**Kick-off memo: wire-arc additive cell**

Our customer runs a hall of additive machines and repairs them with its own fitters. It wants to replace slow-to-order forgings with blanks built up from melted wire. It needs a robotic arc welding additive cell: a floor-standing six-axis arm with a welding torch, the welding set, and fume pick-up at the arc. The control cabinet, work table, fume extractor and enclosure come from others.

- Volume is 300 cells a year. Works cost is at most €75,000 per cell.
- Reach is 2.7 m from the first axis to the wrist centre.
- Payload is 210 kg, centred 240 mm ahead of the tool face and 270 mm off its axis. The same arm will later carry machining and handling tools.
- The first three axes turn at 100°/s or more, and the wrist axes at 150°/s or more. Repeatability is ±0.1 mm.
- It lays down 8 kg of steel an hour. The supply is 400 V three-phase, 20 kW.
- With all welding lines fitted, the arm turns at least 90° to each side of straight ahead.
- The arm is sealed to IP65 and works in spatter, dust and fume.
- Every axis holds its position when power fails.
- Arm and welding set together weigh no more than 1,300 kg. The arm is moved by fork-lift, with tines 150 mm wide and 60 mm thick.
- It bolts to the hall's existing foundation plates. Each has eight M24 threads, at (±328, ±240) and (±240, ±328) mm from the centre.
- The tool face follows ISO 9409-1-125-6-M10.
- Fitters must be able to change any axis motor, the torch or its lines without taking a joint of the arm apart.

Processes and suppliers are open.

## Design

**What 210 kg asks of each joint**

I start at the tool face. The payload weighs 2,060 N. I put the face 215 mm ahead of the wrist centre, so the load's centre is √(455² + 270²) = 529 mm from that centre. That gives 1,090 N m on A5, and I estimate 1,145 N m with the hand's own weight. A4 sees the same when the load hangs sideways. A6 sees 2,060 × 0.27 = 556 N m.

I set the shoulder 330 mm ahead of A1, make the link 1,150 mm long, and give the forearm 1,220 mm with a rise of 115 mm. The link stops 5° above horizontal, so the reach is 330 + 1,146 + 1,225 = 2,701 mm.

Stretched out, the payload alone puts 2,060 × 2.90 = 5.97 kN m on A2. A 26 N m motor through 267:1 at 80 % gives 5.55 kN m, so A2 can't do this unaided. A larger drive would have to hold about 11.4 kN m with the arm's own weight, and the reducer I want is rated at 7 kN m. I add a counterbalance.

A steel coil spring with the same force curve, 20 to 28 kN over 251 mm, needs about 65 kg of wire at 700 MPa. An oil cylinder working against nitrogen should weigh about half that. Mine has a 63 mm bore and a 45 mm rod, which leaves 1,527 mm² of oil area. At 182 bar it pulls 27.8 kN. Its lever about the shoulder is then 229 mm, which takes 6.4 kN m off the motor. I estimate that 5.1 kN m remains.

A fast stroke may reach 207 bar. The barrel, 78 mm outside, then sees 98 MPa at its bore, under half the 235 MPa at which S235 yields. Each of the four M10 tie rods carries 7.9 kN. On the column a 40 mm buttress leads the pull from the pin down to the turntable.

**Motors, reducers and brakes**

All six reducers are bought cycloidal units. Their preloaded main bearings also serve as the joint bearings, and their low backlash suits ±0.1 mm. A1 to A3 share one motor size, so the customer stocks one spare for three axes. A2 and A3 have theirs in line with the joint. On A1 the cable tube takes the centre, so the motor stands behind it and drives a hollow gear.

A1 carries no gravity load. The payload's inertia at 3.23 m is 2,190 kg m², and 12 kN m peak accelerates that alone at 5.5 rad/s². A3 needs an estimated 4.24 kN m and has 5.0. All motors have brakes.

Clamping friction decides where pins are needed. At a friction of 0.15, twelve M12 screws on a 70 mm radius hold 12 × 68 kN × 0.15 × 0.07 = 8.6 kN m at the elbow, against a 10 kN m peak. The eight M8 screws of A5 hold 2.0 against 3.0 kN m. Both joints get four spring pins to share the torque. A4 has sixteen M8 screws, holds 4.8 kN m against 3.4, and needs none.

**Three drives through one forearm**

Motors in the wrist would put 126 mm square bodies in the spatter and load the elbow at full forearm length. I set all three behind the elbow, where they help to balance the forearm, and run 17 mm shafts forward. The A5 shaft passes through the A6 tube, which passes through the hollow A4 reducer.

The A4 shaft turns at 179°/s × 220 / 6 = 6,560 rpm. Over 935 mm without support it would whirl at about 2,400 rpm. A web in the forearm with a bearing for each shaft cuts the longest span to 474 mm and lifts the whirling speed to 9,200 rpm.

Mitre pairs turn the drives at the bend. A6 then passes through the A5 reducer on a cross shaft and returns to the flange over another mitre pair and three spur gears. The spur gears are case-hardened 16MnCr5, the shafts 42CrMo4.

**Castings that the price allows**

At 300 a year, sand casting suits the large bodies. If a pattern set costs €30,000, it adds €100 per cell in the first year, and it saves welding, stress relief and much milling on each hollow part. Die tooling would have little volume to repay it. Castings get 1.5° of draft and 3 mm of stock on machined faces.

Base, column and link arm are ductile iron, with walls of 16, 18 and 12 mm. The forearm, wrist body and dome are A356-T6, because the same walls in iron would weigh 2.6 times as much where the lever is longest. The swing housing stays iron. Its neck has only a 23 mm web behind the idler gear and sees about 80 MPa with the payload held sideways, over the fatigue limit of sand-cast A356-T6, about 60 MPa, but well under ductile iron's 180.

The reducers' class 12.9 screws would sink into the aluminium, so hardened washers go under them. At the elbow they cut the pressure under an M12 head from about 610 to 220 MPa. Flat covers are laser-cut plate, and brackets are cut from sheet and bent where they need a leg.

**Arc, wire and hoses**

For 8 kg/h, 1.2 mm wire would have to run at 15 m/min. With 1.6 mm wire 8.5 m/min is enough, which is easier to push through a long liner. At 420 A and 33 V the arc takes 13.9 kW, and I estimate 9 kg/h. A buffer on the forearm takes up slack between the feeder and the torch's own drive. Power source, cooler and feeder stand on a floor trolley and don't load A1.

Lines through the wrist would be better protected. They would need larger hollow reducers at A5 and A6 and a strip-down for every worn hose. Price and repair both favour lines outside the arm. A collision sensor sits between flange and torch. The 70 mm fume nozzle is fixed to the tool side, so it follows the arc. Whether it catches the fume has to be tested with the extractor.

Motor and resolver cables rise through the 70 mm bore of the A1 tube. Those for A3 to A6 run on inside the link arm, with free loops at shoulder and elbow. None enters the wrist. A board in the base reads all six resolvers, so one data cable leaves the arm.

**Building and repairing it**

Column, link arm and forearm go together in turn. The column brings the A1 reducer, the link arm those of A2 and A3. The wrist is built on a bench with its long shafts and slides into the forearm as one unit. Most hubs and rings that go onto a shaft already standing in ball bearings slide on with retaining compound, so they need no press force through the balls. The A6 tube's mitre is pressed on, with the tube backed at its rear end. Motor plate, wrist motors, counterbalance, harness and torch follow.

Each motor comes off by its four flange screws, once the axis is propped and, at A2 and A3, the oil is drawn off. Before the A2 motor, the counterbalance's oil must also be let off at its fill valve: without payload it would lift the stretched arm with 6.4 − (11.4 − 6.0) = 1.0 kN m, against which a prop from below is no help. The fitters' instructions must therefore set the order: prop the arm, let the oil off until the cylinder's gauge reads zero, and only then loosen the motor's screws.

**Check against the brief**

- **Reach:** 2,701 mm, met by the bare arm. Missed with the welding lines on: they let the link lean only 20° forward, which leaves about 1.95 m. This comes of the outside hoses and stays open. Before release the lines need enough length for full stretch and a spring-loaded retractor for their slack, and both wire feed and a run to full stretch have to be tested with them. The model still has the lines too short for full stretch and nothing to take up their slack.
- **Payload:** to be tested. The rated torques cover my estimates, but A5 has 1,150 N m against 1,145, so practically no margin, and A2 has 5.55 kN m against 5.1. Both loads have to be worked out from weighed parts, and A5 needs a higher ratio, for which it has speed to spare.
- **Speeds:** met by motor speed and gearing, to be tested with the payload. The slowest main axis makes 112°/s against 100, the slowest wrist axis 172°/s against 150. Lifting the payload at full stretch and 100°/s takes some 11 kW from the A2 motor, twice its rating, so how long it may do so has to be worked out.
- **Repeatability, IP65 and 8 kg/h:** to be tested.
- **20 kW:** to be tested. The arc leaves about 6 kW for source losses, cooler and arm, whose draw has to be added up.
- **Turning with lines on:** about 100° each way by the gas hose's slack, to be tested. A4 and A6 are held to about the same.
- **Holding without power:** brakes on all six axes, to be tested under load. A2's must hold 5,100 / 267 = 19 N m, which its order doesn't state yet.
- **Mass:** I estimate 1,177 kg, 100 kg of it for the welding set. That is 123 kg under the limit, too close for an estimate, so it still has to be weighed.
- **Fork-lift:** the openings are 184 × 70 mm, met for tines of 150 × 60 mm. The frames need a lifting test.
- **Foundation and tool face:** met, with eight holes for M24 at the given places and six M10 threads on 125 mm. For later machining tools the arm's stiffness has to be worked out.
- **Repair access:** met. Four screws free each motor, two the torch, and its lines lie outside the arm.
- **Cost:** not costed, so the €75,000 is open until all parts are priced. Sand castings, bought reducers, outside lines and sheet brackets serve it.
- **Settling:** the M8 washers on the wrist body press at about 265 MPa and the elbow's at 220, over the 200 MPa or so at which A356-T6 yields. They need to be wider or the preload lower, and those screws then need a settling test.

design.py (build123d, millimetres) builds the pieces and their assembly, and ends with product, the parts list, where each made piece names the folder of its shop programs. Its other words: bodies: what moves as one, the first standing still; joins: how the copies of a body hold; joints: a tree, each at 0 in the pose drawn; stops: copies that meet at the end of a range; loops: pins that close a linkage; couples: gears, screws, belts and cables; cables: drawn only; order: each copy with the way it comes from, and how far; show: about six seconds of the product at work; stands: false if it is held, hung or bolted down; mounted: what a wall, door or bench holds; yearly: how many are made in a year; spec: the ratings, loads, sizes and flows of such a product; drives: what moves each axis; tools: tool points with their payload. Part 1 of 5:

FILE: design.py
"""Wire-arc additive cell: a six-axis floor arm of 2.7 m reach with a push-pull torch, wire buffer and fume hose."""

import math
from bisect import bisect
from functools import cache
from itertools import accumulate, product as grid
from typing import NamedTuple

from build123d import *


# ---------------------------------------------------------------- axes
# Each link is modelled in its own frame: x forward, y to the arm's left, z up.
SHOULDER_X, SHOULDER_Z = 330, 645
LINK_LENGTH = 1150
FORE_LENGTH, FORE_RISE = 1220, 115
HAND_LENGTH = 215
POSE = {"A1": 0, "A2": -90, "A3": 100, "A4": 50, "A5": 48, "A6": -30}
LIMITS = {"A1": (-185, 185), "A2": (-140, -5), "A3": (-120, 168), "A4": (-350, 350), "A5": (-125, 125), "A6": (-350, 350)}

BEDPLATE = 24  # the foot lies on the site's foundation plate, which is tapped for the anchors and left out here
FLOOR = Rot(0, 0, 180)
BASE = FLOOR * Pos(0, 0, BEDPLATE)
COLUMN = BASE * Rot(0, 0, POSE["A1"])
LINK = COLUMN * Pos(SHOULDER_X, 0, SHOULDER_Z) * Rot(0, POSE["A2"] + 90, 0)
FORE = LINK * Pos(0, 0, LINK_LENGTH) * Rot(0, POSE["A3"] - 90, 0)
ROLL = FORE * Pos(FORE_LENGTH, 0, FORE_RISE) * Rot(POSE["A4"], 0, 0)
BEND = ROLL * Rot(0, POSE["A5"], 0)
TOOL = BEND * Pos(HAND_LENGTH, 0, 0) * Rot(POSE["A6"], 0, 0)

# ---------------------------------------------------------------- shop standards
STOCK = 3  # left on a casting where it is machined
DRAFT = 1.5
LEAD = 1  # lead-in chamfer of seats and pilots
CARRIER_SINK, CARRIER_LEAD = 2, 0.4  # depth of a reducer carrier's seat, and the short chamfer on both, which leaves the pilot its land
SLIP = 0.04  # play of a pilot or a sliding shaft
SLIDE = 0.01  # g6: a seat that a bearing or an H7 hub slides onto
PILOT_PLAY = 0.12  # of a large pilot in a milled seat
GRIP, SNUG, TIGHT = 0.012, 0.02, 0.03  # interference of a bearing's ring in steel, of its outer ring in light alloy, and of a keyed hub
PRESS, SHRUNK = 0.04, 0.06  # interference of a bush, and of a ground pin in an iron casting
PITCH = {3: 0.5, 4: 0.7, 5: 0.8, 6: 1, 8: 1.25, 10: 1.5, 12: 1.75, 16: 2, 20: 2.5, 24: 3}
CLEAR = {3: 3.4, 4: 4.5, 5: 5.5, 6: 6.6, 8: 9, 10: 11, 12: 13.5, 16: 17.5, 24: 25}
HEAD = {3: 5.5, 4: 7, 5: 8.5, 6: 10, 8: 13, 10: 16, 12: 18, 16: 24}  # ISO 4762
SINK = {4: 8, 5: 10, 6: 11, 8: 15, 10: 18, 12: 20, 16: 26}
PORT, PORT_PITCH, SMALL_PORT, SMALL_PITCH = 18, 1.5, 10, 1  # ISO 9974 ports and DIN 906 plugs
DRILL_POINT = 140
KEY, KEY_LENGTH, KEY_DEPTH, KEY_WAY = 5, 12, 3, 2.3  # DIN 6885: width, length, depth in the shaft, depth in the hub
SLIDING_KEYWAY = 5.06  # D10, in a hub that is pushed on by hand
LOW = (Align.CENTER, Align.CENTER, Align.MIN)
WAYS = {"+X": ((1, 0, 0), (0, 1, 0)), "-X": ((-1, 0, 0), (0, 1, 0)), "+Y": ((0, 1, 0), (1, 0, 0)), "-Y": ((0, -1, 0), (1, 0, 0)), "+Z": ((0, 0, 1), (1, 0, 0)), "-Z": ((0, 0, -1), (1, 0, 0))}


def facing(way, x=0, y=0, z=0):
    """The plane through a point whose normal points that way."""
    return Plane(origin=(x, y, z), z_dir=WAYS[way][0], x_dir=WAYS[way][1])


def polar(r, angle):
    return r * math.cos(math.radians(angle)), r * math.sin(math.radians(angle))


def ring(r, count, start=0):
    return [polar(r, start + 360 * k / count) for k in range(count)]


def square(a, b=None):
    return [(i * a / 2, j * (b or a) / 2) for i, j in grid((-1, 1), repeat=2)]


def rod(on, d, z0, z1, d1=None):
    """A cylinder or cone on a plane's normal."""
    if d1 is None:
        return Solid.make_cylinder(d / 2, z1 - z0, on.offset(z0))
    return Solid.make_cone(d / 2, d1 / 2, z1 - z0, on.offset(z0))


def spun(profile, on=Plane.XY):
    """The solid of an outline of (radius, height) points about a plane's normal."""
    outline = Wire.make_polygon([on.from_local_coords((r, 0, z)) for r, z in profile])
    return Solid.revolve(Face(outline), 360, Axis(on.origin, on.z_dir))


def tube(d, bore, z0, z1, on=Plane.XY):
    return spun([(bore / 2, z0), (d / 2, z0), (d / 2, z1), (bore / 2, z1)], on)


def block(x0, x1, y0, y1, z0, z1):
    return Solid.make_box(x1 - x0, y1 - y0, z1 - z0, Plane(origin=(x0, y0, z0)))


def outline(points):
    """A face from corners (u, v) or (u, v, radius)."""
    face = Face(Wire.make_polygon([p[:2] for p in points]))
    for u, v, radius in (p for p in points if len(p) == 3):
        face = face.fillet_2d(radius, [min(face.vertices(), key=lambda c: math.hypot(c.X - u, c.Y - v))])
    return face if face.normal_at().Z > 0 else -face


def prism(points, on, z0, z1):
    return Solid.extrude(on.offset(z0) * outline(points), on.z_dir * (z1 - z0))


def drafted(points, z0, z1, taper=DRAFT):
    turn = sum(a[0] * b[1] - a[1] * b[0] for a, b in zip(points, points[1:] + points[:1]))
    return Solid.extrude_taper(Plane.XY.offset(z0) * outline(points if turn > 0 else points[::-1]), (0, 0, z1 - z0), taper)


def rounded(a, b, r, u=0, v=0):
    """The corners of a rectangle about (u, v)."""
    return [(u + i * a / 2, v + j * b / 2, r) for i, j in ((-1, -1), (1, -1), (1, 1), (-1, 1))]


class Turned(NamedTuple):
    """A lathe piece about z. outside, inside: (diameter, from, to) in rising order, or (diameter, from, to, end diameter) for a taper; grooves: (root diameter, from, to)."""

    outside: list
    inside: list = []
    grooves: list = []
    edge: float = 0.5
    mouth: float = 0  # the bore's chamfer, if it differs

    def side(self, steps, way):
        """Corners (radius, z) along one side, with the ends chamfered."""
        points = [p for d, z0, z1, *end in steps for p in ((d / 2, z0), ((*end, d)[0] / 2, z1))]
        (r0, z0), (r1, z1), e = points[0], points[-1], way > 0 and self.mouth or self.edge
        start = [(r0 + way * e, z0), (r0, z0 + e)] if z0 == self.outside[0][1] and r0 else [points[0]]
        end = [(r1, z1 - e), (r1 + way * e, z1)] if z1 == self.outside[-1][2] and r1 else [points[-1]]
        return list(dict.fromkeys([*start, *points[1:-1], *end]))

    @property
    def profiles(self):
        return self.side(self.outside, -1), self.side(self.inside or [(0, self.outside[0][1], self.outside[-1][2])], 1)

    def solid(self):
        outer, inner = self.profiles
        body = spun(outer + inner[::-1])
        return body.cut(*[tube(1000, *groove) for groove in self.grooves]) if self.grooves else body


class Seat(NamedTuple):
    """A milled round face, pocket or bore. Its floor lies in the plane, and metal stands up to depth above it.
    cored: the opening that is there before; spigot: a pilot left standing; lead: the height of a chamfered mouth; edge: its chamfer."""

    on: Plane
    d: float
    depth: float
    cored: float = 0
    spigot: float = 0
    lead: float = 0
    fit: bool = False
    edge: float = LEAD

    def tools(self):
        r, inner, e = self.d / 2, self.spigot / 2, self.edge
        if self.lead and self.spigot:
            return [spun([(inner, 0), (r, 0), (r, self.depth), (inner - e, self.depth), (inner - e, self.lead), (inner, self.lead - e)], self.on)]
        mouth = [(r, self.lead - e), (r + e, self.lead)] if self.lead else [(r, self.depth)]
        return [spun([(inner, 0), (r, 0), *mouth, (inner, mouth[-1][1])], self.on)]


class Holes(NamedTuple):
    """Drilled holes that start in the plane. thread: tapped so deep; sink: (across, deep) of a counterbore; above: metal over the plane."""

    on: Plane
    points: list
    d: float
    depth: float
    thread: float = 0
    sink: tuple = ()
    ream: bool = False
    above: float = 0
    point: float = DRILL_POINT
    fine: float = 0  # the pitch, if it isn't the coarse one

    @property
    def pitch(self):
        return self.fine or PITCH[self.d]

    @property
    def drill(self):
        return self.d - self.pitch if self.thread else self.d - 0.2 * self.ream

    def tools(self):
        r, core = self.d / 2, self.drill / 2
        full = self.thread or self.depth - self.ream
        mouth = [(self.sink[0] / 2, self.above), (self.sink[0] / 2, -self.sink[1]), (r, -self.sink[1])] if self.sink else [(r, self.above)]
        foot = [(core, -full), (core, -self.depth)] if core < r else []
        tip = self.depth + core / math.tan(math.radians(self.point / 2))
        one = spun([(0, self.above), *mouth, (r, -full), *foot, (0, -tip)])
        return [one.moved(at) for at in self.places(0)]

    def places(self, lift=None):
        """Where a screw's head bears in each hole."""
        lift = (-self.sink[1] if self.sink else 0) if lift is None else lift
        return [self.on.location * Pos(u, v, lift) for u, v in self.points]

    def threads(self):
        return [{"male": False, "d": self.d, "pitch": self.pitch, "from": list(at.position), "to": list((at * Pos(0, 0, -self.thread)).position)} for at in self.places(0)]


class Keyway(NamedTuple):
    """A round-ended slot in a shaft that lies along z; its floor lies in the plane."""

    on: Plane
    length: float

    def tools(self):
        ends = [Edge.make_three_point_arc(*[(k * (self.length / 2 - KEY / 2 * abs(j)), k * j * KEY / 2) for j in (-1, 0, 1)]) for k in (1, -1)]
        rim = Wire([*ends, Edge.make_line(ends[0] @ 1, ends[1] @ 0), Edge.make_line(ends[1] @ 1, ends[0] @ 0)])
        return [Solid.extrude(self.on * Face(rim), self.on.z_dir * KEY)]


class Groove(NamedTuple):
    """A circlip's groove in a bore; its lower flank lies in the plane."""

    on: Plane
    d: float
    width: float

    def tools(self):
        return [rod(self.on, self.d, 0, self.width)]


def key_seat(d, z, length=KEY_LENGTH):
    return Keyway(Plane(origin=(round(d) / 2 - KEY_DEPTH, 0, z), x_dir=(0, 0, 1), z_dir=(1, 0, 0)), length)


def tapped(on, points, size, deep):
    return Holes(on, points, size, deep + 3 * PITCH[size], thread=deep)


def tapped_through(on, points, size, wall):
    return Holes(on, points, size, wall + 4 * PITCH[size], thread=wall + 2.5 * PITCH[size])


def port(on, depth, thread=15):
    return Holes(on, [(0, 0)], PORT, depth, thread=thread, fine=PORT_PITCH)


def small_port(on, depth, thread=14):
    return Holes(on, [(0, 0)], SMALL_PORT, depth, thread=thread, fine=SMALL_PITCH)


def seat_for(radius):
    """The milled seat that takes a reducer's pilot."""
    return 2 * radius + PILOT_PLAY


def carrier_seat(on, g, cored):
    return Seat(on, seat_for(g.carrier), CARRIER_SINK, cored=cored, lead=CARRIER_SINK, fit=True, edge=CARRIER_LEAD)


def faced_rim(on, g, d):
    """The milled face round a carrier's seat, which sets the pilot's depth and the gap to the reducer's case."""
    return Seat(on.offset(CARRIER_SINK), d, STOCK, cored=2 * g.carrier - 12)


def rim_stock(rim, d):
    """The ring that is cast on for that face."""
    return tube(d, rim.cored + 4, -1, STOCK, rim.on)


def hub_for(d):
    """The ground bore of a keyed hub that is pressed onto a shaft."""
    return d + GRIP - TIGHT


def reamed(on, points, d, deep):
    return Holes(on, points, d, deep + 1, ream=True)


def passing(on, points, size, deep, sunk=0, above=0):
    return Holes(on, points, CLEAR[size], deep + 1, sink=(SINK[size], sunk) if sunk or above else (), above=above)


def flipped(points):
    """The same places, seen from the opposite side."""
    return [(u, -v) for u, v in points]


def machine(features):
    """Cuts seats and holes out of the part being built."""
    for feature in features:
        add(feature.tools(), mode=Mode.SUBTRACT)


# ---------------------------------------------------------------- sheet metal
class Flange(NamedTuple):
    """A leg bent off the base's edge from a to b (the base lies to the left). Its outline and holes are measured along the edge and out from the bend's end."""

    a: tuple
    b: tuple
    angle: float
    shape: list
    holes: list = []
    punch: str = "straight"

    @property
    def edge(self):
        """The plane with x along the edge, y outward and z downward."""
        return Plane(origin=self.a, x_dir=Vector(self.b) - Vector(self.a), z_dir=(0, 0, -1))

    @property
    def width(self):
        return math.dist(self.a, self.b)


class Sheet(NamedTuple):
    """A flat base on z = 0 with its legs. holes: (u, v, diameter)."""

    thickness: float
    base: list
    holes: list = []
    windows: list = []
    flanges: list = []
    radius: float = 0

    def hinge(self, leg):
        lift = self.thickness + self.radius if leg.angle > 0 else -self.radius
        return Axis(Vector(*leg.a, lift), leg.edge.x_dir * -math.copysign(1, leg.angle))

    def leg_face(self, k):
        """The plane of a leg's face inside the bend, with its outline's coordinates."""
        leg = self.flanges[k]
        turn = Location((0, 0, 0), self.hinge(leg).direction, abs(leg.angle))
        return Plane(Pos(self.hinge(leg).position) * turn * Pos(-self.hinge(leg).position) * leg.edge.offset(-self.thickness * (leg.angle > 0)).location)

    def solid(self):
        t = self.thickness
        body = prism(self.base, Plane.XY, 0, t)
        for cut in [*[rod(facing("+Z", u, v), d, -1, t + 1) for u, v, d in self.holes], *[prism(w, Plane.XY, -1, t + 1) for w in self.windows]]:
            body = body.cut(cut)
        for leg in self.flanges:
            root = Face(Wire.make_polygon([(*leg.a, 0), (*leg.b, 0), (*leg.b, t), (*leg.a, t)]))
            flat = prism(leg.shape, leg.edge, -t, 0)
            for u, v, d in leg.holes:
                flat = flat.cut(rod(Plane(leg.edge.from_local_coords((u, v, 0)), z_dir=(0, 0, 1)), d, -1, t + 1))
            body = body.fuse(Solid.revolve(root, abs(leg.angle), self.hinge(leg)), flat.rotate(self.hinge(leg), abs(leg.angle)))
        return body


def drilled(points, size):
    return [(u, v, CLEAR[size]) for u, v in points]


def leg(width, length, corner=0):
    return [(0, 0), (width, 0), *[(u, length, corner)[: 2 + bool(corner)] for u in (width, 0)]]


# ---------------------------------------------------------------- lofted skins
def section(x, y0, y1, z0, z1, n, mid, slope):
    """The outline across X at x: y0 to y1 wide at height mid, z0 to z1 high. n: 2 an ellipse, 6 nearly square. Both halves lean in from mid by slope."""
    y, half, edges = (y0 + y1) / 2, (y1 - y0) / 2, []
    for high, power in zip((z1 - mid, z0 - mid), n):
        lean = min(slope * abs(high), 0.6 * half)
        turns = [k * math.pi / 400 for k in range(401)]
        rise = [abs(math.sin(t)) ** (2 / power) if 0 < k < 400 else 0 for k, t in enumerate(turns)]
        fine = [Vector(x, y + (half - lean * r) * math.copysign(abs(math.cos(t)) ** (2 / power), math.cos(t)), mid + high * r) for t, r in zip(turns, rise)]
        run = [0, *accumulate((b - a).length for a, b in zip(fine, fine[1:]))]
        spots = [(bisect(run, s := run[-1] * k / 16) - 1, s) for k in range(1, 16)]
        points = [fine[0], *(fine[i] + (fine[i + 1] - fine[i]) * ((s - run[i]) / (run[i + 1] - run[i])) for i, s in spots), fine[-1]]
        ways = [Vector(0, -lean, way * high).normalized() * (run[-1] / 16) for way in (1, -1)]
        edges.append(Edge.make_spline(points, ways, parameters=list(range(17)), scale=False))
    return Wire(edges)


def barrel(row, depth):
    """Rows that close an end over depth, round about the parting's normal."""
    x, y0, y1, z0, z1, n, mid = row
    y, out = (y0 + y1) / 2, []
    for f in (0.12, 0.2, 0.3, 0.4, 0.5, 0.6, 0.7, 0.8, 0.87, 0.93, 0.97, 0.99, 1):
        tall = 1 - (1 - f) ** 4 * 1.3
        out.append((x + depth * (1 - math.sqrt(1 - f * f)), y + (y0 - y) * f, y + (y1 - y) * f, mid + (z0 - mid) * tall, mid + (z1 - mid) * tall, n, mid))
    return out


def even(rows):
    """Rows at even steps, on curves that pass through the given ones and never overshoot them."""
    flat = [(*r[:5], *(r[5] if isinstance(r[5], tuple) else (r[5], r[5])), r[6]) for r in rows]
    steps = [math.hypot(b[0] - a[0], max(abs(v - u) for u, v in zip(a[1:5], b[1:5]))) for a, b in zip(flat, flat[1:])]
    rates = [[(v - u) / h for u, v in zip(a, b)] for a, b, h in zip(flat, flat[1:], steps)]
    slopes = [rates[0], *([2 * p * q / (p + q) if p * q > 0 else 0 for p, q in zip(a, b)] for a, b in zip(rates, rates[1:])), rates[-1]]
    out, count = [], min(max(round(sum(steps) / 30), 14), 48)
    for i in range(count):
        s, k = i * sum(steps) / (count - 1), 0
        while k < len(steps) - 1 and s > steps[k]:
            s, k = s - steps[k], k + 1
        t, h = s / steps[k], steps[k]
        r = [(1 + 2 * t) * (1 - t) ** 2 * a + t * (1 - t) ** 2 * h * p + t * t * (3 - 2 * t) * b + t * t * (t - 1) * h * q for a, b, p, q in zip(flat[k], flat[k + 1], slopes[k], slopes[k + 1])]
        out.append((*r[:5], (r[5], r[6]), r[7]))
    return out


def skin(rows, mid, wall=0, ends=(0, 0), at=Plane.XY):
    """A smooth solid along X through rows (x, y0, y1, z0, z1, n), drafted from the parting at mid. ends: radii of round ends. With wall: the room inside."""
    rows = [(r[0], r[1] + wall, r[2] - wall, r[3] + wall, r[4] - wall, r[5], mid) for r in rows]
    if ends[0]:
        rows = barrel((rows[0][0] + wall, *rows[0][1:]), ends[0] - wall) + rows[1:]
    if ends[1]:
        rows = rows[:-1] + barrel((rows[-1][0] - wall, *rows[-1][1:]), wall - ends[1])[::-1]
    rows = even(rows)
    near = [(rows[max(k - 1, 0)], rows[min(k + 1, len(rows) - 1)]) for k in range(len(rows))]
    steep = [min(math.hypot(1, max(abs(b[1] - a[1]), abs(b[2] - a[2])) / (b[0] - a[0])), 4) for a, b in near]
    return Solid.make_loft([at * section(*r, math.tan(math.radians(DRAFT)) * s) for r, s in zip(rows, steep)])


# ---------------------------------------------------------------- servomotors (bought)
class Motor(NamedTuple):
    """Flange face at z = 0, shaft toward +z, plugs toward +x. Flanges to IEC 60072; the shaft ends are made to order."""

    side: float
    length: float
    cap: float  # across the resolver end
    cap_length: float
    pilot: float
    circle: float
    screw: int
    flange: float
    shaft: float
    reach: float
    journal: float
    wall: float = 12
    heads: float = 16  # the winding's overhang at each end
    brake: float = 32

    @property
    def holes(self):
        return ring(self.circle / 2, 4, 45)

    @property
    def room(self):
        return self.side - 2 * self.wall

    @property
    def stations(self):
        """Front of the winding, its back, the back of the brake, the back of the body."""
        back = self.cap_length - self.length
        return -self.flange - 12, back + 20 + self.brake, back + 20, back

    @property
    def stack(self):
        """The back and the front of the laminations."""
        front, rear, _, _ = self.stations
        return rear + 2 + self.heads, front - self.heads

    @property
    def slim(self):
        """The cap is nearly as wide as the body, and the plugs are angled toward the flange."""
        return self.cap > self.side * 0.8

    @property
    def plug_length(self):
        return 46 if self.slim else 16

    def plug(self, k):
        return facing("+Z" if self.slim else "+X", self.cap / 2 + 17, (-22, 22)[k], self.cap_length / 2 - self.length)


MAIN_MOTOR = Motor(190, 235, 132, 58, 180, 215, 12, 16, 32 - SLIP, 50, 40)  # 26 N m, 5.4 kW
WRIST_MOTOR = Motor(126, 275, 118, 44, 110, 130, 8, 12, 17 - SLIP, 48, 20)  # 8 N m, 2.5 kW
BEND_MOTOR = WRIST_MOTOR._replace(length=175, reach=40, wall=4, heads=8, brake=24)  # 6 N m, 1.9 kW; a wider core with tooth coils
PILOT_HEIGHT, DRAW_LAND = 3.5, 11
DRAW_HOLE = tapped(facing("+Z", z=MAIN_MOTOR.reach), [(0, 0)], 10, 22)  # for the screw that holds the pinion


def fluted(side, corner):
    """A square whose corners are hollowed for the screws."""
    a, b = side / 2, side / 2 - corner
    quarter = [(a, b - 4), (a - 4, b), (b + 5, b, 4), (b, b + 5, 4), (b, a - 4), (b - 4, a)]
    return [(p[0] * c - p[1] * s, p[0] * s + p[1] * c, *p[2:]) for c, s in ((1, 0), (0, 1), (-1, 0), (0, -1)) for p in quarter]


def make_motor_housing(m):
    front, _, _, back = m.stations
    with BuildPart() as part:
        with BuildSketch():
            RectangleRounded(m.side, m.side, m.side / 8)
            with Locations(*m.holes):
                Circle(CLEAR[m.screw] / 2, mode=Mode.SUBTRACT)
        extrude(amount=-m.flange)
        add(prism(fluted(m.side, m.side / 2 - m.circle * 0.354 + m.screw), Plane.XY, back, -m.flange))
        add(spun([(0, 0), ((m.pilot - PILOT_PLAY) / 2, 0), ((m.pilot - PILOT_PLAY) / 2, PILOT_HEIGHT - LEAD), (m.pilot / 2 - LEAD, PILOT_HEIGHT), (0, PILOT_HEIGHT)]))
        add(rod(Plane.XY, m.room * 0.9, back + 16, front + 6), mode=Mode.SUBTRACT)
        add([rod(Plane.XY, m.journal * 2, front + 6, front + 20), rod(Plane.XY, m.journal * 2, back + 2, back + 16)], mode=Mode.SUBTRACT)
        add(rod(Plane.XY, m.journal + 0.1, back, PILOT_HEIGHT), mode=Mode.SUBTRACT)
    return part.part


def make_motor_cap(m):
    """The resolver's cover with the sockets for power and feedback."""
    back, end = m.stations[3], -m.length
    with BuildPart() as part:
        add(prism(fluted(m.cap, 22) if m.slim else [(*p, 22) for p in ring(m.cap * 0.707, 4, 45)], Plane.XY, end + 6, back))
        add(rod(Plane.XY, m.cap * 0.62, end, end + 6, m.cap * 0.9))
        add(rod(Plane.XY, 64, end + 10, back), mode=Mode.SUBTRACT)
        for k in (0, 1):
            x, y, z = m.plug(k).origin
            add([block(m.cap / 2 - 2, x + 13, y - 13, y + 13, z - 13, z + 13), rod(m.plug(k), 22, 0, m.plug_length)])
        if not m.slim:
            with Locations(*[(*p, end + 6) for p in square(m.cap - 28)]):
                Cylinder(4.5, 6, mode=Mode.SUBTRACT)
    return part.part


def make_motor_stator(m):
    """Twelve-slot laminations with the winding heads at both ends."""
    front, rear, _, _ = m.stations
    outer, inner = m.room * 0.45, m.room * 0.28
    start, end = m.stack
    with BuildPart() as part:
        add(spun([(inner, end), (inner + 3, end), (inner + 3, front), (outer - 5, front), (outer - 5, end), (outer, end), (outer, start), (outer - 5, start), (outer - 5, rear + 2), (inner + 3, rear + 2), (inner + 3, start), (inner, start)]))
        with Locations((0, 0, start)), PolarLocations(inner, 12):
            Box(6, 3, end - start, align=LOW, mode=Mode.SUBTRACT)
    return part.part


def make_motor_rotor(m):
    front, rear, brake, back = m.stations
    with BuildPart() as part:
        add([rod(Plane.XY, m.journal, back - 24, PILOT_HEIGHT), rod(Plane.XY, m.room * 0.56 - 2, *m.stack), rod(Plane.XY, m.room * 0.6, rear - 6, rear - 2)])
        add(spun([(0, 0), (m.shaft / 2, 0), (m.shaft / 2, m.reach - LEAD), (m.shaft / 2 - LEAD, m.reach), (0, m.reach)]))
        add(block(0, m.shaft / 2 + KEY - KEY_DEPTH, -KEY / 2, KEY / 2, m.reach - 18, m.reach - 2))
        machine([DRAW_HOLE] * (m == MAIN_MOTOR))
    return part.part


def make_motor_brake(m):
    _, rear, brake, _ = m.stations
    return tube(m.room * 0.9, m.journal + 8, brake - 4, rear - 6.3)


def make_motor_resolver(m):
    return tube(64, m.journal + 1, m.stations[3] - 22, m.stations[3] - 2)


def make_motor_bearing(m):
    return tube(m.journal * 2, m.journal + 0.06, 0, 14)


# ---------------------------------------------------------------- cycloidal reducers (bought), insides
class Reducer(NamedTuple):
    """The carrier's face is z = 0; the case's flange bears on its link at z = flange[1]."""

    carrier: float  # radii
    race: float
    neck: float
    rim: float
    spigot: float
    bore: float
    plate: float  # thickness of the carrier's front plate
    flange: tuple
    length: float
    head: float  # where the heads of the case screws bear
    case_screw: int
    case_points: list
    carrier_screw: int
    carrier_points: list
    sun: float
    eye: float  # the opening in the case's back
    dowel: tuple = (0, 0)  # diameter, and depth in the carrier
    dowel_points: list = []

    @property
    def layers(self):
        """The thickness of a disc, and where the carrier's rear plate begins and ends."""
        end = self.length - 2 - self.gear
        disc = round((end - self.plate) * 0.3)
        return disc, self.plate + 2 * disc + 1.5, end

    @property
    def gear(self):
        return max(5, round(self.length / 12))

    @property
    def orbit(self):
        return round((self.carrier + self.bore) / 2)

    @property
    def crank(self):
        return round((self.carrier - self.bore) * 0.16)

    @property
    def carrier_holes(self):
        return tapped(facing("-Z"), flipped(self.carrier_points), self.carrier_screw, self.plate - 1)._replace(depth=self.plate - 0.9)


def spaced(r, angles):
    return [polar(r, a) for a in angles]


INPUT_RACE = (4, 10)  # where the input shaft runs in the carrier
ROOT_ANGLES = [0, 20, 40, 75, 90, 105, 140, 160, 180, 255, 270, 285]  # clear of the two long shafts
A1_REDUCER = Reducer(180, 196, 245, 245, 205, 48, 32, (5, 90), 105, 51, 16, ring(225, 18, 10), 12, ring(150, 18, 10), 54, 56)
A2_REDUCER = Reducer(158, 171, 181, 212, 180, 26, 30, (32, 68), 100, 43, 12, ring(197, 30, 6), 16, spaced(122, [90 * k + a for k in range(4) for a in (-20, 0, 20)]), 16, 8)
A3_REDUCER = Reducer(112, 124, 133, 162, 132, 26, 24, (39, 67), 92, 50, 10, ring(148, 24, 7.5), 12, ring(70, 12, 15), 16, 8, (16, 16), spaced(94, (0, 180, 250, 290)))
A4_REDUCER = Reducer(75, 81, 86, 103, 84, 22, 15, (40, 65), 69, 50, 8, spaced(94, ROOT_ANGLES), 8, ring(66, 16, 11.25), 20, 21)
HAND_REDUCER = Reducer(66, 72, 91, 91, 74, 17, 15, (4, 49), 52, 25, 6, spaced(83, range(30, 331, 20)), 8, ring(56, 12, 15), 13, 10, (10, 9), spaced(56, (-90, -30, 30, 90)))


def make_reducer_case(g, lugs=()):
    """The pin ring with its scalloped bolt flange."""
    start, face = g.flange
    disc, rear, end = g.layers
    neck = g.neck if g.neck < g.rim else g.race + 2
    wide = HEAD[g.case_screw] * 1.2 + 1
    scallop = prism([(-wide / 2, -wide / 2, wide / 3), (wide * 2, -wide / 2), (wide * 2, wide / 2), (-wide / 2, wide / 2, wide / 3)], Plane.XY, 0, g.head).fuse(rod(Plane.XY, CLEAR[g.case_screw], 1, g.length))
    with BuildPart() as part:
        add(spun([(g.race, 3), (neck, 3), (neck, start), (g.rim - 2, start), (g.rim, start + 2), (g.rim, face), (g.spigot - SLIP / 2, face), (g.spigot - SLIP / 2, g.length - LEAD), (g.spigot - LEAD, g.length), (g.eye, g.length), (g.eye, g.length - 1.5), (g.race, g.length - 1.5), (g.race, rear), (g.carrier + 1, rear), (g.carrier + 1, g.plate), (g.race, g.plate)]))
        for lug in lugs:
            add(lug)
        add([scallop.moved(Pos(u, v) * Rot(0, 0, math.degrees(math.atan2(v, u)))) for u, v in g.case_points], mode=Mode.SUBTRACT)
    return part.part


def make_reducer_carrier(g):
    disc, rear, end = g.layers
    with BuildPart() as part:
        add([spun([(g.bore, 0), (g.carrier - CARRIER_LEAD, 0), (g.carrier - SLIP / 2, CARRIER_LEAD), (g.carrier - SLIP / 2, g.plate), (g.bore, g.plate)]), tube(2 * g.carrier - SLIP, 2 * g.bore, rear, end)])
        with PolarLocations(g.orbit, 3, 60):
            Cylinder(g.crank * 1.8, end, align=LOW)
        with Locations((0, 0, rear)), PolarLocations(g.orbit, 3):
            Cylinder(g.crank * 0.7, end, align=LOW, mode=Mode.SUBTRACT)
        add(rod(Plane.XY, 2 * g.bore + 6, *INPUT_RACE), mode=Mode.SUBTRACT)
        add([rod(Plane(at), g.carrier_screw, 1 - g.plate, 0) for at in g.carrier_holes.places()], mode=Mode.SUBTRACT)
        for point in g.dowel_points:
            add(rod(facing("+Z", *point), g.dowel[0], 0, g.dowel[1]), mode=Mode.SUBTRACT)
    return part.part


def make_reducer_disc(g):
    """One of the two lobed discs."""
    lobes = 39
    rim = [polar(g.carrier - 1.2 + 1.2 * (-1) ** k, 180 * k / lobes) for k in range(2 * lobes)]
    with BuildPart() as part:
        with BuildSketch():
            Polygon(*rim, align=None)
            Circle(g.bore, mode=Mode.SUBTRACT)
            with PolarLocations(g.orbit, 3):
                Circle(g.crank, mode=Mode.SUBTRACT)
            with PolarLocations(g.orbit, 3, 60):
                Circle(g.crank * 1.8 + 2, mode=Mode.SUBTRACT)
        extrude(amount=g.layers[0])
    return part.part


def make_reducer_crank(g):
    """A crankshaft with its planet wheel."""
    _, rear, end = g.layers
    wheel = min(g.orbit - g.sun, g.race - g.orbit) - 0.6
    return spun([(0, g.plate), (g.crank, g.plate), (g.crank, rear), (g.crank * 0.7, rear), (g.crank * 0.7, end + 0.5), (wheel, end + 0.5), (wheel, end + g.gear), (0, end + g.gear)])


def make_reducer_bearing(g):
    """One of the two angular-contact main bearings."""
    wide = min(g.plate - 8, g.layers[2] - g.layers[1])
    return tube(2 * g.race, 2 * g.carrier + 0.04, 0, wide)


def make_reducer_seal(g):
    """The radial lip seal between case and carrier."""
    return spun([(g.carrier - 0.12 * (g.race - g.carrier), 5.5), (g.carrier + 2, 3.5), (g.race, 3.5), (g.race, 7.5), (g.carrier + 2, 7.5)])


def hub_keyway(bore, z0, z1, width=KEY):
    return block(0, bore / 2 + KEY_WAY, -width / 2, width / 2, z0, z1)


def fixed_key(d, z):
    return block(d / 2 - KEY_DEPTH, d / 2 + KEY - KEY_DEPTH, -KEY / 2, KEY / 2, z - KEY_LENGTH / 2, z + KEY_LENGTH / 2)


def make_input_pinion(gap, end, tip):
    """A main reducer's input shaft. Its socket takes the shaft of the motor, whose flange lies gap before z = 0."""
    socket = MAIN_MOTOR.reach - gap
    with BuildPart() as part:
        add([rod(Plane.XY, 2 * A2_REDUCER.bore - 0.1, 8 - gap, socket + 8), rod(Plane.XY, 28, socket, end - 12), rod(Plane.XY, 2 * tip, end - 12, end)])
        add([rod(Plane.XY, MAIN_MOTOR.shaft + SLIP, -gap, socket), hub_keyway(MAIN_MOTOR.shaft, -gap, socket)], mode=Mode.SUBTRACT)
        add([rod(Plane.XY, CLEAR[10], socket, end), rod(Plane.XY, SINK[10], socket + DRAW_LAND, end)], mode=Mode.SUBTRACT)
    return part.part


def input_collar(g):
    return rod(Plane.XY, 2 * g.bore + 5.9, INPUT_RACE[0] + 0.05, INPUT_RACE[1] - 0.05)


def make_input_sleeve(g, d, bore, z0, z1, key_z):
    """A wrist reducer's input shaft, with the seat and key for its wheel."""
    end = g.layers[2]
    with BuildPart() as part:
        add([rod(Plane.XY, d + GRIP, z0, z1), rod(Plane.XY, 2 * g.bore - 0.1, 2, end), input_collar(g), rod(Plane.XY, 2 * g.sun, end, end + g.gear), fixed_key(d, key_z)])
        if bore:
            add(rod(Plane.XY, bore, z0, z1), mode=Mode.SUBTRACT)
    return part.part


# ---------------------------------------------------------------- standard parts
BEARINGS = {"6003": (17, 35, 10), "6201": (12, 32, 10), "6903": (17, 30, 7), "6906": (30, 47, 9)}
HOUSING = {name: outside - SNUG for name, (_, outside, _) in BEARINGS.items()}  # N6 bores, warmed for fitting; all bearings are sealed, with C3 play
SHIM = 1  # behind a mitre: it carries the thrust, and is chosen on assembly to set the backlash


def race_split(kind):
    bore, outside, _ = BEARINGS[kind]
    return bore + 0.32 * (outside - bore)


def make_inner_ring(kind):
    return tube(race_split(kind), BEARINGS[kind][0], 0, BEARINGS[kind][2])


def make_outer_ring(kind):
    return tube(BEARINGS[kind][1], race_split(kind) + 0.6, 0, BEARINGS[kind][2])


def shank(d, length):
    point = min(0.6, d * 0.12)
    return [(0, -length), (d / 2 - point, -length), (d / 2, point - length), (d / 2, 0)]


def hexagon(flats, z0, z1):
    return prism(ring(flats / math.sqrt(3), 6), Plane.XY, z0, z1)


@cache
def make_cap_screw(d, length):
    """ISO 4762."""
    r, socket = HEAD[d] / 2, {3: 2.5, 4: 3, 5: 4, 6: 5, 8: 6, 10: 8, 12: 10, 16: 14}[d]
    return spun([*shank(d, length), (r, 0), (r, d * 0.9), (r * 0.88, d), (0, d)]).cut(hexagon(socket, d * 0.45, d + 1))


def chamfered_hexagon(flats, height):
    r, cut = flats / 2, flats * 0.062
    return hexagon(flats, 0, height) & spun([(0, 0), (r, 0), (r * 1.16, cut), (r * 1.16, height - cut), (r, height), (0, height)])


def make_hex_bolt(d, length):
    """ISO 4017."""
    flats, height = {10: (16, 6.4), 12: (18, 7.5), 24: (36, 15)}[d]
    return chamfered_hexagon(flats, height).fuse(spun([*shank(d, length), (0, 0)]))


def make_nut(d):
    """ISO 4032."""
    flats, height = {8: (13, 6.8), 10: (16, 8.4), 24: (36, 21.5)}[d]
    return chamfered_hexagon(flats, height).cut(rod(Plane.XY, d, -1, 30))


def make_stud(d, length):
    return spun([*shank(d, length), (0, 0)])


def make_dowel(d, length):
    """ISO 2338."""
    r, e = d / 2, d / 10
    return spun([(0, 0), (r - e, 0), (r, e), (r, length - e), (r - e, length), (0, length)])


def make_spring_pin(d, length):
    """ISO 8752, as fitted."""
    r, wall, e = d / 2, {6: 1.2, 8: 1.5, 10: 2, 16: 3}[d], d / 10
    sleeve = spun([(r - wall, 0), (r - e / 2, 0), (r, e), (r, length - e), (r - e / 2, length), (r - wall, length)])
    return sleeve.cut(block(0, d, -e / 2, e / 2, -1, length + 1))


LOCK_WASHERS = {6: (10.8, 6.5, 1.8), 8: (13.5, 8.7, 2.5), 10: (16.6, 10.7, 2.5), 12: (19.5, 13, 2.5)}  # DIN 25201-4 pairs: across, bore, thick
HARD_WASHERS = {8: (15, 8.4, 1.6, "ISO 7092"), 12: (24, 13, 2.5, "ISO 7089")}  # across, bore, thick, standard
SEAL_WASHERS, SEAL_WASHER_T = {6: (11, 6.7), 8: (14, 8.7)}, 1  # bonded seals: across, bore


def make_lock_washer(d):
    across, bore, thick = LOCK_WASHERS[d]
    return tube(across, bore, 0, thick)


def make_hard_washer(d):
    across, bore, thick, _ = HARD_WASHERS[d]
    return tube(across, bore, 0, thick)


def make_seal_washer(d):
    return tube(*SEAL_WASHERS[d], 0, SEAL_WASHER_T)


def make_key(length=KEY_LENGTH):
    """DIN 6885 A, lying as in a shaft along z with its floor at x = 0."""
    return key_seat(2 * KEY_DEPTH, 0, length).tools()[0]


BUSH_D, BUSH_LENGTH = 19, 15


def make_plain_bush():
    """ISO 3547, 17 x 19 x 15."""
    return tube(BUSH_D + PRESS, 17.06, 0, BUSH_LENGTH)


def make_shim(bore, d, length=SHIM):
    return tube(d, bore + 0.1, 0, length)


CIRCLIP_T, CIRCLIP_GROOVE = 1.5, 1.6
TUBE_CIRCLIP, LAY_CIRCLIP = (28.6, 35), (37, 30.5)  # DIN 471 for 30 and DIN 472 for 35: across the groove, and across the free edge


def make_circlip(seated, free):
    """As fitted, without its lugs."""
    return tube(max(seated, free), min(seated, free), 0, CIRCLIP_T).cut(block(0, 30, -3, 3, -1, 3))


CLAMP_WINDOW, CLAMP_TAB, CLAMP_REACH, CLAMP_WIDE = (58, 21), 3, 48, 20
RIBBON_PITCH, RIBBON_RISE = 14, 10.5  # of the cables in it: side by side, and up to the second layer


def make_harness_clamp():
    """A flat loop on a tab, whose screw stands at the origin. The cables run along y."""
    wide, high = CLAMP_WINDOW
    middle = (CLAMP_REACH, CLAMP_TAB + high / 2)
    with BuildPart() as part:
        add([prism(rounded(wide + 4, high + 4, 6, *middle), SIDE, -CLAMP_WIDE / 2, CLAMP_WIDE / 2), block(-CLAMP_WIDE / 2, CLAMP_REACH, -CLAMP_WIDE / 2, CLAMP_WIDE / 2, 0, CLAMP_TAB)])
        add([prism(rounded(wide, high, 4, *middle), SIDE, -CLAMP_WIDE, CLAMP_WIDE), rod(Plane.XY, CLEAR[10], -1, CLAMP_TAB + 1)], mode=Mode.SUBTRACT)
    return part.part


def make_standoff():
    return tube(4.2, 3, 0, 8)


def make_o_ring(bore, cord):
    return Solid.make_torus((bore + cord) / 2, cord / 2)


def make_grommet(d, wall, holes):
    """A split entry seal, whose membrane closes round each cable (u, v, diameter)."""
    cup = spun([(0, wall), (d / 2 - 4, wall), (d / 2 - 4, -12), (d / 2, -12), (d / 2, wall), (d / 2 + 4, wall), (d / 2 + 4, wall + 3), (0, wall + 3)])
    return cup.cut(*[rod(facing("+Z", u, v), size, 0, wall + 4) for u, v, size in holes])


def make_slot_grommet(wide, long, corner):
    """An edge grommet; z = 0 is the face of the sheet."""
    ring_of = lambda by, z0, z1: prism(rounded(wide + 2 * by, long + 2 * by, corner + by), Plane.XY, z0, z1)
    return ring_of(0, -9, 0).fuse(ring_of(4, 0, 2)).cut(ring_of(-3, -10, 3))


def make_plug():
    """An oil plug, M10."""
    return spun([*shank(10, 10), (0, 0)]).cut(hexagon(5, -5, 1))


def make_cartridge():
    """A mastering cartridge under its cap."""
    return spun([*shank(10, 14), (8, 0), (8, 7), (6, 9), (0, 9)])


def make_buffer():
    return spun([*shank(8, 12), (12.5, 0), (12.5, 9), (9, 14), (0, 14)])


# ---------------------------------------------------------------- base
FOOT, FOOT_SIDE, FOOT_LOBE = 28, 358, 377
BASE_TOP, BASE_NECK, BASE_FLARE, BASE_WALL, BASE_DECK = 245, 190, 325, 16, 36
DUCT_BACK, DUCT_HALF, DUCT_TOP, DUCT_PORT, DUCT_PORT_Z = -295, 120, 225, 90, 130
ANCHOR, ANCHOR_Z = (328, 240), FOOT - 2
ANCHOR_BOLT, ANCHOR_STUD = ANCHOR_Z + BEDPLATE, 100
STUD_ANCHORS, BOLT_ANCHORS = square(2 * ANCHOR[0], 2 * ANCHOR[1]), square(2 * ANCHOR[1], 2 * ANCHOR[0])
FORK_X, FORK_Y, FORK_PAD, FORK_SCREW_X, FORK_SCREW_GAP = 180, 335, 36, 130, 54
FORK_SCREWS = [(i * FORK_SCREW_X, j * FORK_Y + k * FORK_SCREW_GAP / 2) for i, j, k in grid((1, -1), repeat=3)]
CABLE_TUBE_D, CABLE_TUBE_BORE, CABLE_TUBE_FLANGE, CABLE_TUBE_TOP = 80, 70, 104, 430
BOX_STUDS, BASE_EARTH = square(170, 130), (-85, 0)
BASE_BACK = facing("-X", DUCT_BACK, 0, DUCT_PORT_Z)
A1_CARRIER_HOLES = passing(facing("-Z", z=BASE_TOP - BASE_DECK), flipped(A1_REDUCER.carrier_points), 12, BASE_DECK + 5)
FORK_HOLES = tapped_through(facing("+Z", z=FORK_PAD), FORK_SCREWS, 12, FORK_PAD + STOCK)
BASE_SEATS = [
    Seat(facing("-Z"), 930, STOCK, cored=600),
    Seat(facing("+Z", z=BASE_TOP + 2), 2 * BASE_NECK + 8, STOCK, cored=72),
    carrier_seat(facing("+Z", z=BASE_TOP), A1_REDUCER, 72),
    Seat(facing("+Z", z=BASE_TOP - 6), CABLE_TUBE_FLANGE + 1, 6, cored=72),
    Seat(facing("+Z", z=BASE_TOP - BASE_DECK - 1), CABLE_TUBE_D, BASE_DECK - 5, cored=72, lead=BASE_DECK - 5, fit=True),
    *[Seat(facing("+Z", x, y, ANCHOR_Z), 50, 4) for x, y in STUD_ANCHORS + BOLT_ANCHORS],
]
BASE_HOLES = [passing(facing("+Z", z=ANCHOR_Z), STUD_ANCHORS + BOLT_ANCHORS, 24, FOOT), tapped(BASE_BACK, BOX_STUDS, 6, 14), tapped(BASE_BACK, [BASE_EARTH], 8, 16)]


def foot_outline(inset):
    quarter = [(FOOT_SIDE, 180, 40), (FOOT_LOBE, 212, 40), (FOOT_LOBE, 255, 50), (255, FOOT_LOBE + 6, 50), (100, FOOT_LOBE + 6, 20), (72, FOOT_SIDE + 2, 30)]
    quarter = [(u * (1 - inset / FOOT_LOBE), v * (1 - inset / FOOT_LOBE), r) for u, v, r in quarter]
    half = quarter + [(-u, v, r) for u, v, r in quarter[::-1]]
    return half + [(u, -v, r) for u, v, r in half[::-1]]


def trumpet(wall, floor, top):
    """The flared neck, or with wall the room inside it."""
    neck, flare, rise = BASE_NECK - wall, BASE_FLARE - wall, FOOT - wall
    waist = Edge.make_spline([(flare, 0, rise - 1), (neck + 34, 0, rise + 46), (neck + 3, 0, 185)], [(-1, 0, 0.08), (-0.05, 0, 1)])
    rest = Wire.make_polygon([(neck + 3, 0, 185), (neck + 3 - (top - 185) * 0.04, 0, top), (0, 0, top), (0, 0, floor), (flare + 1.5, 0, floor), (flare, 0, rise - 1)], close=False)
    return Solid.revolve(Face(Wire([waist, *rest.edges()])), 360, Axis.Z)


@cache
def base_skin():
    rib = [(150, -70, 70, -120, 160, 2), (230, -66, 66, -60, 88, 2), (300, -56, 56, -20, 46, 2), (365, -36, 36, -6, 26, 2)]
    with BuildPart() as part:
        add(Solid.make_loft([Pos(0, 0, z) * outline(foot_outline(inset)).outer_wire() for z, inset in ((-STOCK, 0), (FOOT - 5, 1.5), (FOOT - 1.5, 3), (FOOT, 7))], ruled=True))
        add(trumpet(0, 0, BASE_TOP + 2 + STOCK))
        with PolarLocations(0, 4, 45):
            add(skin(rib, 10) & block(0, 400, -80, 80, 12, 200))
        add(drafted([(-100, -DUCT_HALF), (-100, DUCT_HALF), (DUCT_BACK - 36, DUCT_HALF), (DUCT_BACK - 36, -DUCT_HALF)], 10, DUCT_TOP))
        add([drafted(rounded(76, 88, 12, i * (FORK_X - 38), j * (FORK_Y - 2)), 10, FORK_PAD, 3) for i, j in grid((1, -1), repeat=2)])
    return part.part


@cache
def base_room():
    """The bell, the duct to the junction box, and the flat face for that box."""
    inner = DUCT_HALF - 56
    with BuildPart() as part:
        add(trumpet(BASE_WALL, -20, BASE_TOP - BASE_DECK))
        add(drafted([(-100, -inner), (-100, inner), (DUCT_BACK + 14, inner, 16), (DUCT_BACK + 14, -inner, 16)], -20, DUCT_TOP - 24, 2))
        add([rod(Plane.XY, 72, 100, BASE_TOP + 45), rod(BASE_BACK, DUCT_PORT, -40, 10)])
        add(block(DUCT_BACK - 45, DUCT_BACK, -DUCT_HALF - 10, DUCT_HALF + 10, FOOT + 12, DUCT_TOP + 10))
    return part.part


@cache
def base_casting():
    return base_skin() - base_room()


def make_base():
    with BuildPart() as part:
        add(base_casting())
        machine([*BASE_SEATS, *BASE_HOLES, A1_CARRIER_HOLES, FORK_HOLES])
    return part.part


TUBE_GROOVE = (CABLE_TUBE_D - 4, 12, 15.4)  # for the ring that keeps the A1 oil out of the base
CABLE_TUBE = Turned([(CABLE_TUBE_D - SLIP, 0, BASE_DECK - 6), (CABLE_TUBE_FLANGE, BASE_DECK - 6, BASE_DECK), (CABLE_TUBE_D - SLIP, BASE_DECK, CABLE_TUBE_TOP - BASE_TOP + BASE_DECK)], [(CABLE_TUBE_BORE, 0, CABLE_TUBE_TOP - BASE_TOP + BASE_DECK)], [TUBE_GROOVE], edge=1)


def make_cable_tube():
    with BuildPart() as part:
        add(CABLE_TUBE.solid())
    return part.part


FORK_TOP, FORK_SILL, FORK_T, FORK_R = 203, 88, 8, 10
FORK_KNEE = FORK_PAD + FORK_T + FORK_R
FORK_FRAME = Sheet(
    FORK_T,
    [(-62, FORK_KNEE), (62, FORK_KNEE), (62, 66, 6), (117, 72, 10), (117, FORK_TOP, 14), (-117, FORK_TOP, 14), (-117, 72, 10), (-62, 66, 6)],
    windows=[[(-92, FORK_SILL), (92, FORK_SILL), (92, 176, 10), (-92, 176, 10)]],
    flanges=[
        Flange((83, FORK_SILL), (-83, FORK_SILL), 90, leg(166, 24, 8)),
        Flange((-62, FORK_KNEE), (62, FORK_KNEE), 90, leg(124, 54, 10), drilled([(62 + k * FORK_SCREW_GAP / 2, FORK_X - FORK_SCREW_X - FORK_T - FORK_R) for k in (-1, 1)], 12), "gooseneck"),
    ],
    radius=FORK_R,
)


def make_fork_frame():
    with BuildPart() as part:
        add(FORK_FRAME.solid())
    return part.part


# ---------------------------------------------------------------- junction box and resolver board
BOX_WIDE, BOX_HIGH, BOX_DEEP, BOX_Z, BOX_T, LID_T = 370, 250, 104, 168, 2, 4
GASKET_T, GASKET_GAP, GASKET_WIDE = 3, 2, 10
FLANGE_GASKET, FLANGE_GAP = 1.5, 1.2  # under the motor socket, free and squeezed
EARTH_AT, LID_EARTHS = (-BASE_EARTH[0], DUCT_PORT_Z - BOX_Z), [(60, 87), (30, 87)]
EARTH_WIRE = 5
HARNESS = {(axis, k): (*polar((22, 9)[k], 60 * axis + 30 * k), (14 if axis < 4 else 11, 7)[k]) for axis in range(1, 7) for k in (0, 1)}  # place and diameter of power and resolver cables
BOX_AT = Plane(origin=(DUCT_BACK, 0, BOX_Z), x_dir=(0, -1, 0), z_dir=(-1, 0, 0))
BOX_POSTS = [(u, v + DUCT_PORT_Z - BOX_Z) for u, v in BOX_STUDS]
BOARD_SIZE, BOARD_AT, BOARD_T, BOARD_LIFT = (150, 84), (0, 74), 1.6, 8
BOARD_RESOLVERS, BOARD_DATA = [(22 * k - 55, -33) for k in range(6)], (-50, 30)  # its plugs
BOARD_HOLES = square(BOARD_SIZE[0] - 10, BOARD_SIZE[1] - 10)
BOARD_POSTS = [(u + BOARD_AT[0], v + BOARD_AT[1]) for u, v in BOARD_HOLES]
BOX_CORNERS = [p[:2] for p in rounded(BOX_WIDE - 4 * BOX_T, BOX_HIGH - 4 * BOX_T, 0)]
JUNCTION_BOX = Sheet(  # its four corner seams are welded shut before coating
    BOX_T,
    BOX_CORNERS,
    [(0, DUCT_PORT_Z - BOX_Z, DUCT_PORT), *drilled(BOX_POSTS, 6), *drilled([EARTH_AT], 8), *[(u, v, 4.2) for u, v in BOARD_POSTS]],
    flanges=[Flange(tuple(Vector(a) + (Vector(b) - Vector(a)).normalized())[:2], tuple(Vector(b) + (Vector(a) - Vector(b)).normalized())[:2], 90, leg(math.dist(a, b) - 2, BOX_DEEP - GASKET_GAP - 2 * BOX_T)) for a, b in zip(BOX_CORNERS, BOX_CORNERS[1:] + BOX_CORNERS[:1])],
    radius=BOX_T,
)
MOTOR_PLUG_AT, DATA_PLUG_AT = (0, -40), (-120, 70)
MOTOR_PLUG_HOLES, DATA_PLUG_HOLES = square(130, 35), square(32)  # Han 24B and M23 panel flanges
MOTOR_WINDOW = (112, 36, 3)
LID_THREADS = tapped_through(facing("+Z", z=LID_T), [(u + at[0], v + at[1]) for at, holes in ((MOTOR_PLUG_AT, MOTOR_PLUG_HOLES), (DATA_PLUG_AT, DATA_PLUG_HOLES)) for u, v in holes], 4, LID_T)
JUNCTION_LID = Sheet(LID_T, rounded(BOX_WIDE + 8, BOX_HIGH + 8, 4), [*drilled(BOX_POSTS, 6), *drilled(LID_EARTHS, 8), (*DATA_PLUG_AT, 24)], [rounded(*MOTOR_WINDOW, *MOTOR_PLUG_AT)])


def make_junction_box():
    with BuildPart() as part:
        add(JUNCTION_BOX.solid())
    return part.part


def make_junction_lid():
    with BuildPart() as part:
        add(JUNCTION_LID.solid())
        machine([LID_THREADS])
    return part.part


def make_lid_gasket():
    """z = 0 is the lid's inner face."""
    frame = lambda by, z0, z1: prism(rounded(BOX_WIDE - BOX_T + by, BOX_HIGH - BOX_T + by, 4), Plane.XY, z0, z1)
    return frame(GASKET_WIDE, -GASKET_T, 0).cut(frame(-GASKET_WIDE, -GASKET_T - 1, 1))


def make_resolver_board():
    with BuildPart() as part:
        with BuildSketch():
            Rectangle(*BOARD_SIZE)
            with Locations(*BOARD_HOLES):
                Circle(1.6, mode=Mode.SUBTRACT)
        extrude(amount=BOARD_T)
    return part.part


def make_lid_post():
    return hexagon(12, 0, BOX_DEEP - BOX_T).fuse(make_stud(6, 12)).cut(rod(Plane.XY, 6, BOX_DEEP - BOX_T - 14, BOX_DEEP))


def socket_flange(holes):
    with BuildSketch() as flange:
        RectangleRounded(2 * holes[-1][0] + 10, 2 * holes[-1][1] + 10, 4)
        with Locations(*holes):
            Circle(CLEAR[4] / 2, mode=Mode.SUBTRACT)
    return flange.sketch


def make_flange_gasket():
    with BuildPart() as part:
        extrude(socket_flange(MOTOR_PLUG_HOLES), FLANGE_GASKET)
        add(prism(rounded(*MOTOR_WINDOW), Plane.XY, 0, FLANGE_GASKET), mode=Mode.SUBTRACT)
    return part.part


def make_connector(holes, body, tall):
    """A panel socket with its plug latched on."""
    with BuildPart() as part:
        extrude(socket_flange(holes), 4)
        add([prism(rounded(*body, min(body) * 0.3), Plane.XY, 4, tall), prism(rounded(body[0] - 8, body[1] - 8, 4), Plane.XY, -14, 0), rod(Plane.XY, min(body) - 4, tall, tall + 18)])
    return part.part


# ---------------------------------------------------------------- rotating column
TABLE_R, TABLE_LOW, TABLE_TOP = 243, BASE_TOP + A1_REDUCER.flange[1], 398

DRUM_R, DRUM_FACE, DRUM_FLOOR, OPENING_R, COLUMN_WALL = 207, -25, 5, 156, 18
CHEEK_Y, TAIL_X, WEB_X = 200, -446, 72
A1_MOTOR_AT, A1_MOTOR_Z = (-144, 42), 515
PIVOT_X, PIVOT_Z, BALANCER_Y, PIN_FACE = -410, 580, -259, -TABLE_R
PIN_D, PIN_SHANK, PIN_SEAT = 35, 45, 45
BUTTRESS_T, BUTTRESS_END = 40, -70  # it takes the balancer's pull from the pin to the turntable
SHELF_Z, SEAL_Z, SEAL = 600, 424, (100, 10)
SIDE = Plane.XZ  # sketches in x and z; its normal is -y
SHOULDER = facing("+Y", SHOULDER_X, 0, SHOULDER_Z)
A2_LAND = facing("-Y", SHOULDER_X, DRUM_FACE, SHOULDER_Z)
A2_RIM = faced_rim(A2_LAND, A2_REDUCER, 2 * A2_REDUCER.neck + 8)
STOP_ANGLES, STOP_R, STOP_Y = (-66, 178), 233, -75
LOAD_BOSS_Y, LOAD_BOSSES = 244, list(grid((142, 24), (552, 448)))
LUG_AT, LUG_Z = (-84, 272), (TABLE_LOW + 8, TABLE_LOW + 34)
COLUMN_BOX_AT = (-345, 85)
RIDGE_GAP, RIDGE_TOP, RIDGE_ANGLES = 86, 213, (0, 90)  # the pairs of ridges on the drum's front and top
DRUM_DRAINS = [(SHOULDER_X + k * RIDGE_GAP / 2, 30) for k in (-1, 1)]  # in line through the drum, for the fixture


def at_shoulder(r, angle):
    u, v = polar(r, angle)
    return SHOULDER_X + u, SHOULDER_Z + v


def bell(wall):
    """The shoulder: a drum that sweeps down to the turntable, under one domed outer skin."""
    r, foot = DRUM_R - wall, TABLE_TOP - 6 + wall
    heel = (-135 + 2.1 * wall, foot)
    arc = Edge.make_three_point_arc(*[at_shoulder(r, a) for a in (-70, 35, 141)])
    face = Face(Wire([*Wire.make_polygon([at_shoulder(r, 141), heel, (236 - wall / 6, foot), at_shoulder(r, -70)], close=False).edges(), arc]))
    face = face.fillet_2d(30, [min(face.vertices(), key=lambda v: v.X)]).fillet_2d(200, [min(face.vertices(), key=lambda v: math.hypot(v.X - 236, v.Y - foot))])
    across, deep = 712 - wall, 392 - wall
    quarter = Edge.make_ellipse(across, deep, Plane.XY, start_angle=0, end_angle=90)
    dome = Solid.revolve(Face(Wire([quarter, Edge.make_line((0, deep), (0, 0)), Edge.make_line((0, 0), (across, 0))])), 360, Axis.Y)
    start = DRUM_FLOOR + STOCK if wall else DRUM_FACE - 2
    return (Solid.extrude(SIDE.offset(-start) * face, (0, 300, 0)) & dome.moved(Pos(30, -150, 370) * Rot(0, 90, 0))).solid()


def tray(wall):
    """The tail that carries the balancer and shields the A1 motor."""
    profile = [(WEB_X + 18 - wall, TABLE_TOP - 12 + wall), (WEB_X + 18 - wall, 760), (TAIL_X + wall, 760), (TAIL_X + wall, 500, 70), (-335 + wall / 2, TABLE_TOP + 2 + wall, 90)]
    with BuildPart() as part:
        add(prism(profile, SIDE, wall - CHEEK_Y, CHEEK_Y - wall))
        fillet(part.faces().filter_by(Axis.Y).edges().filter_by(lambda e: e.center().Z < 700 and e.center().X < WEB_X - 1), 38 - wall)
    return part.part


def buffer_lug(angle, way):
    """A lug beside the shoulder's reducer, whose face at that angle carries a buffer."""
    corners = [(*at_shoulder(249, angle), 4), (*at_shoulder(245, angle + way * 12), 10)]
    root = prism([at_shoulder(185, angle), *corners, at_shoulder(185, angle + way * 24)], SIDE, -12, -DRUM_FACE + 2)
    return [root, prism([at_shoulder(217, angle), *corners, at_shoulder(217, angle + way * 14)], SIDE, -DRUM_FACE, 92)]


def buffer_seat(angle, way):
    x, z = at_shoulder(STOP_R, angle)
    u, v = polar(1, angle - way * 90)
    return Plane(origin=(x, STOP_Y, z), z_dir=(u, 0, v))
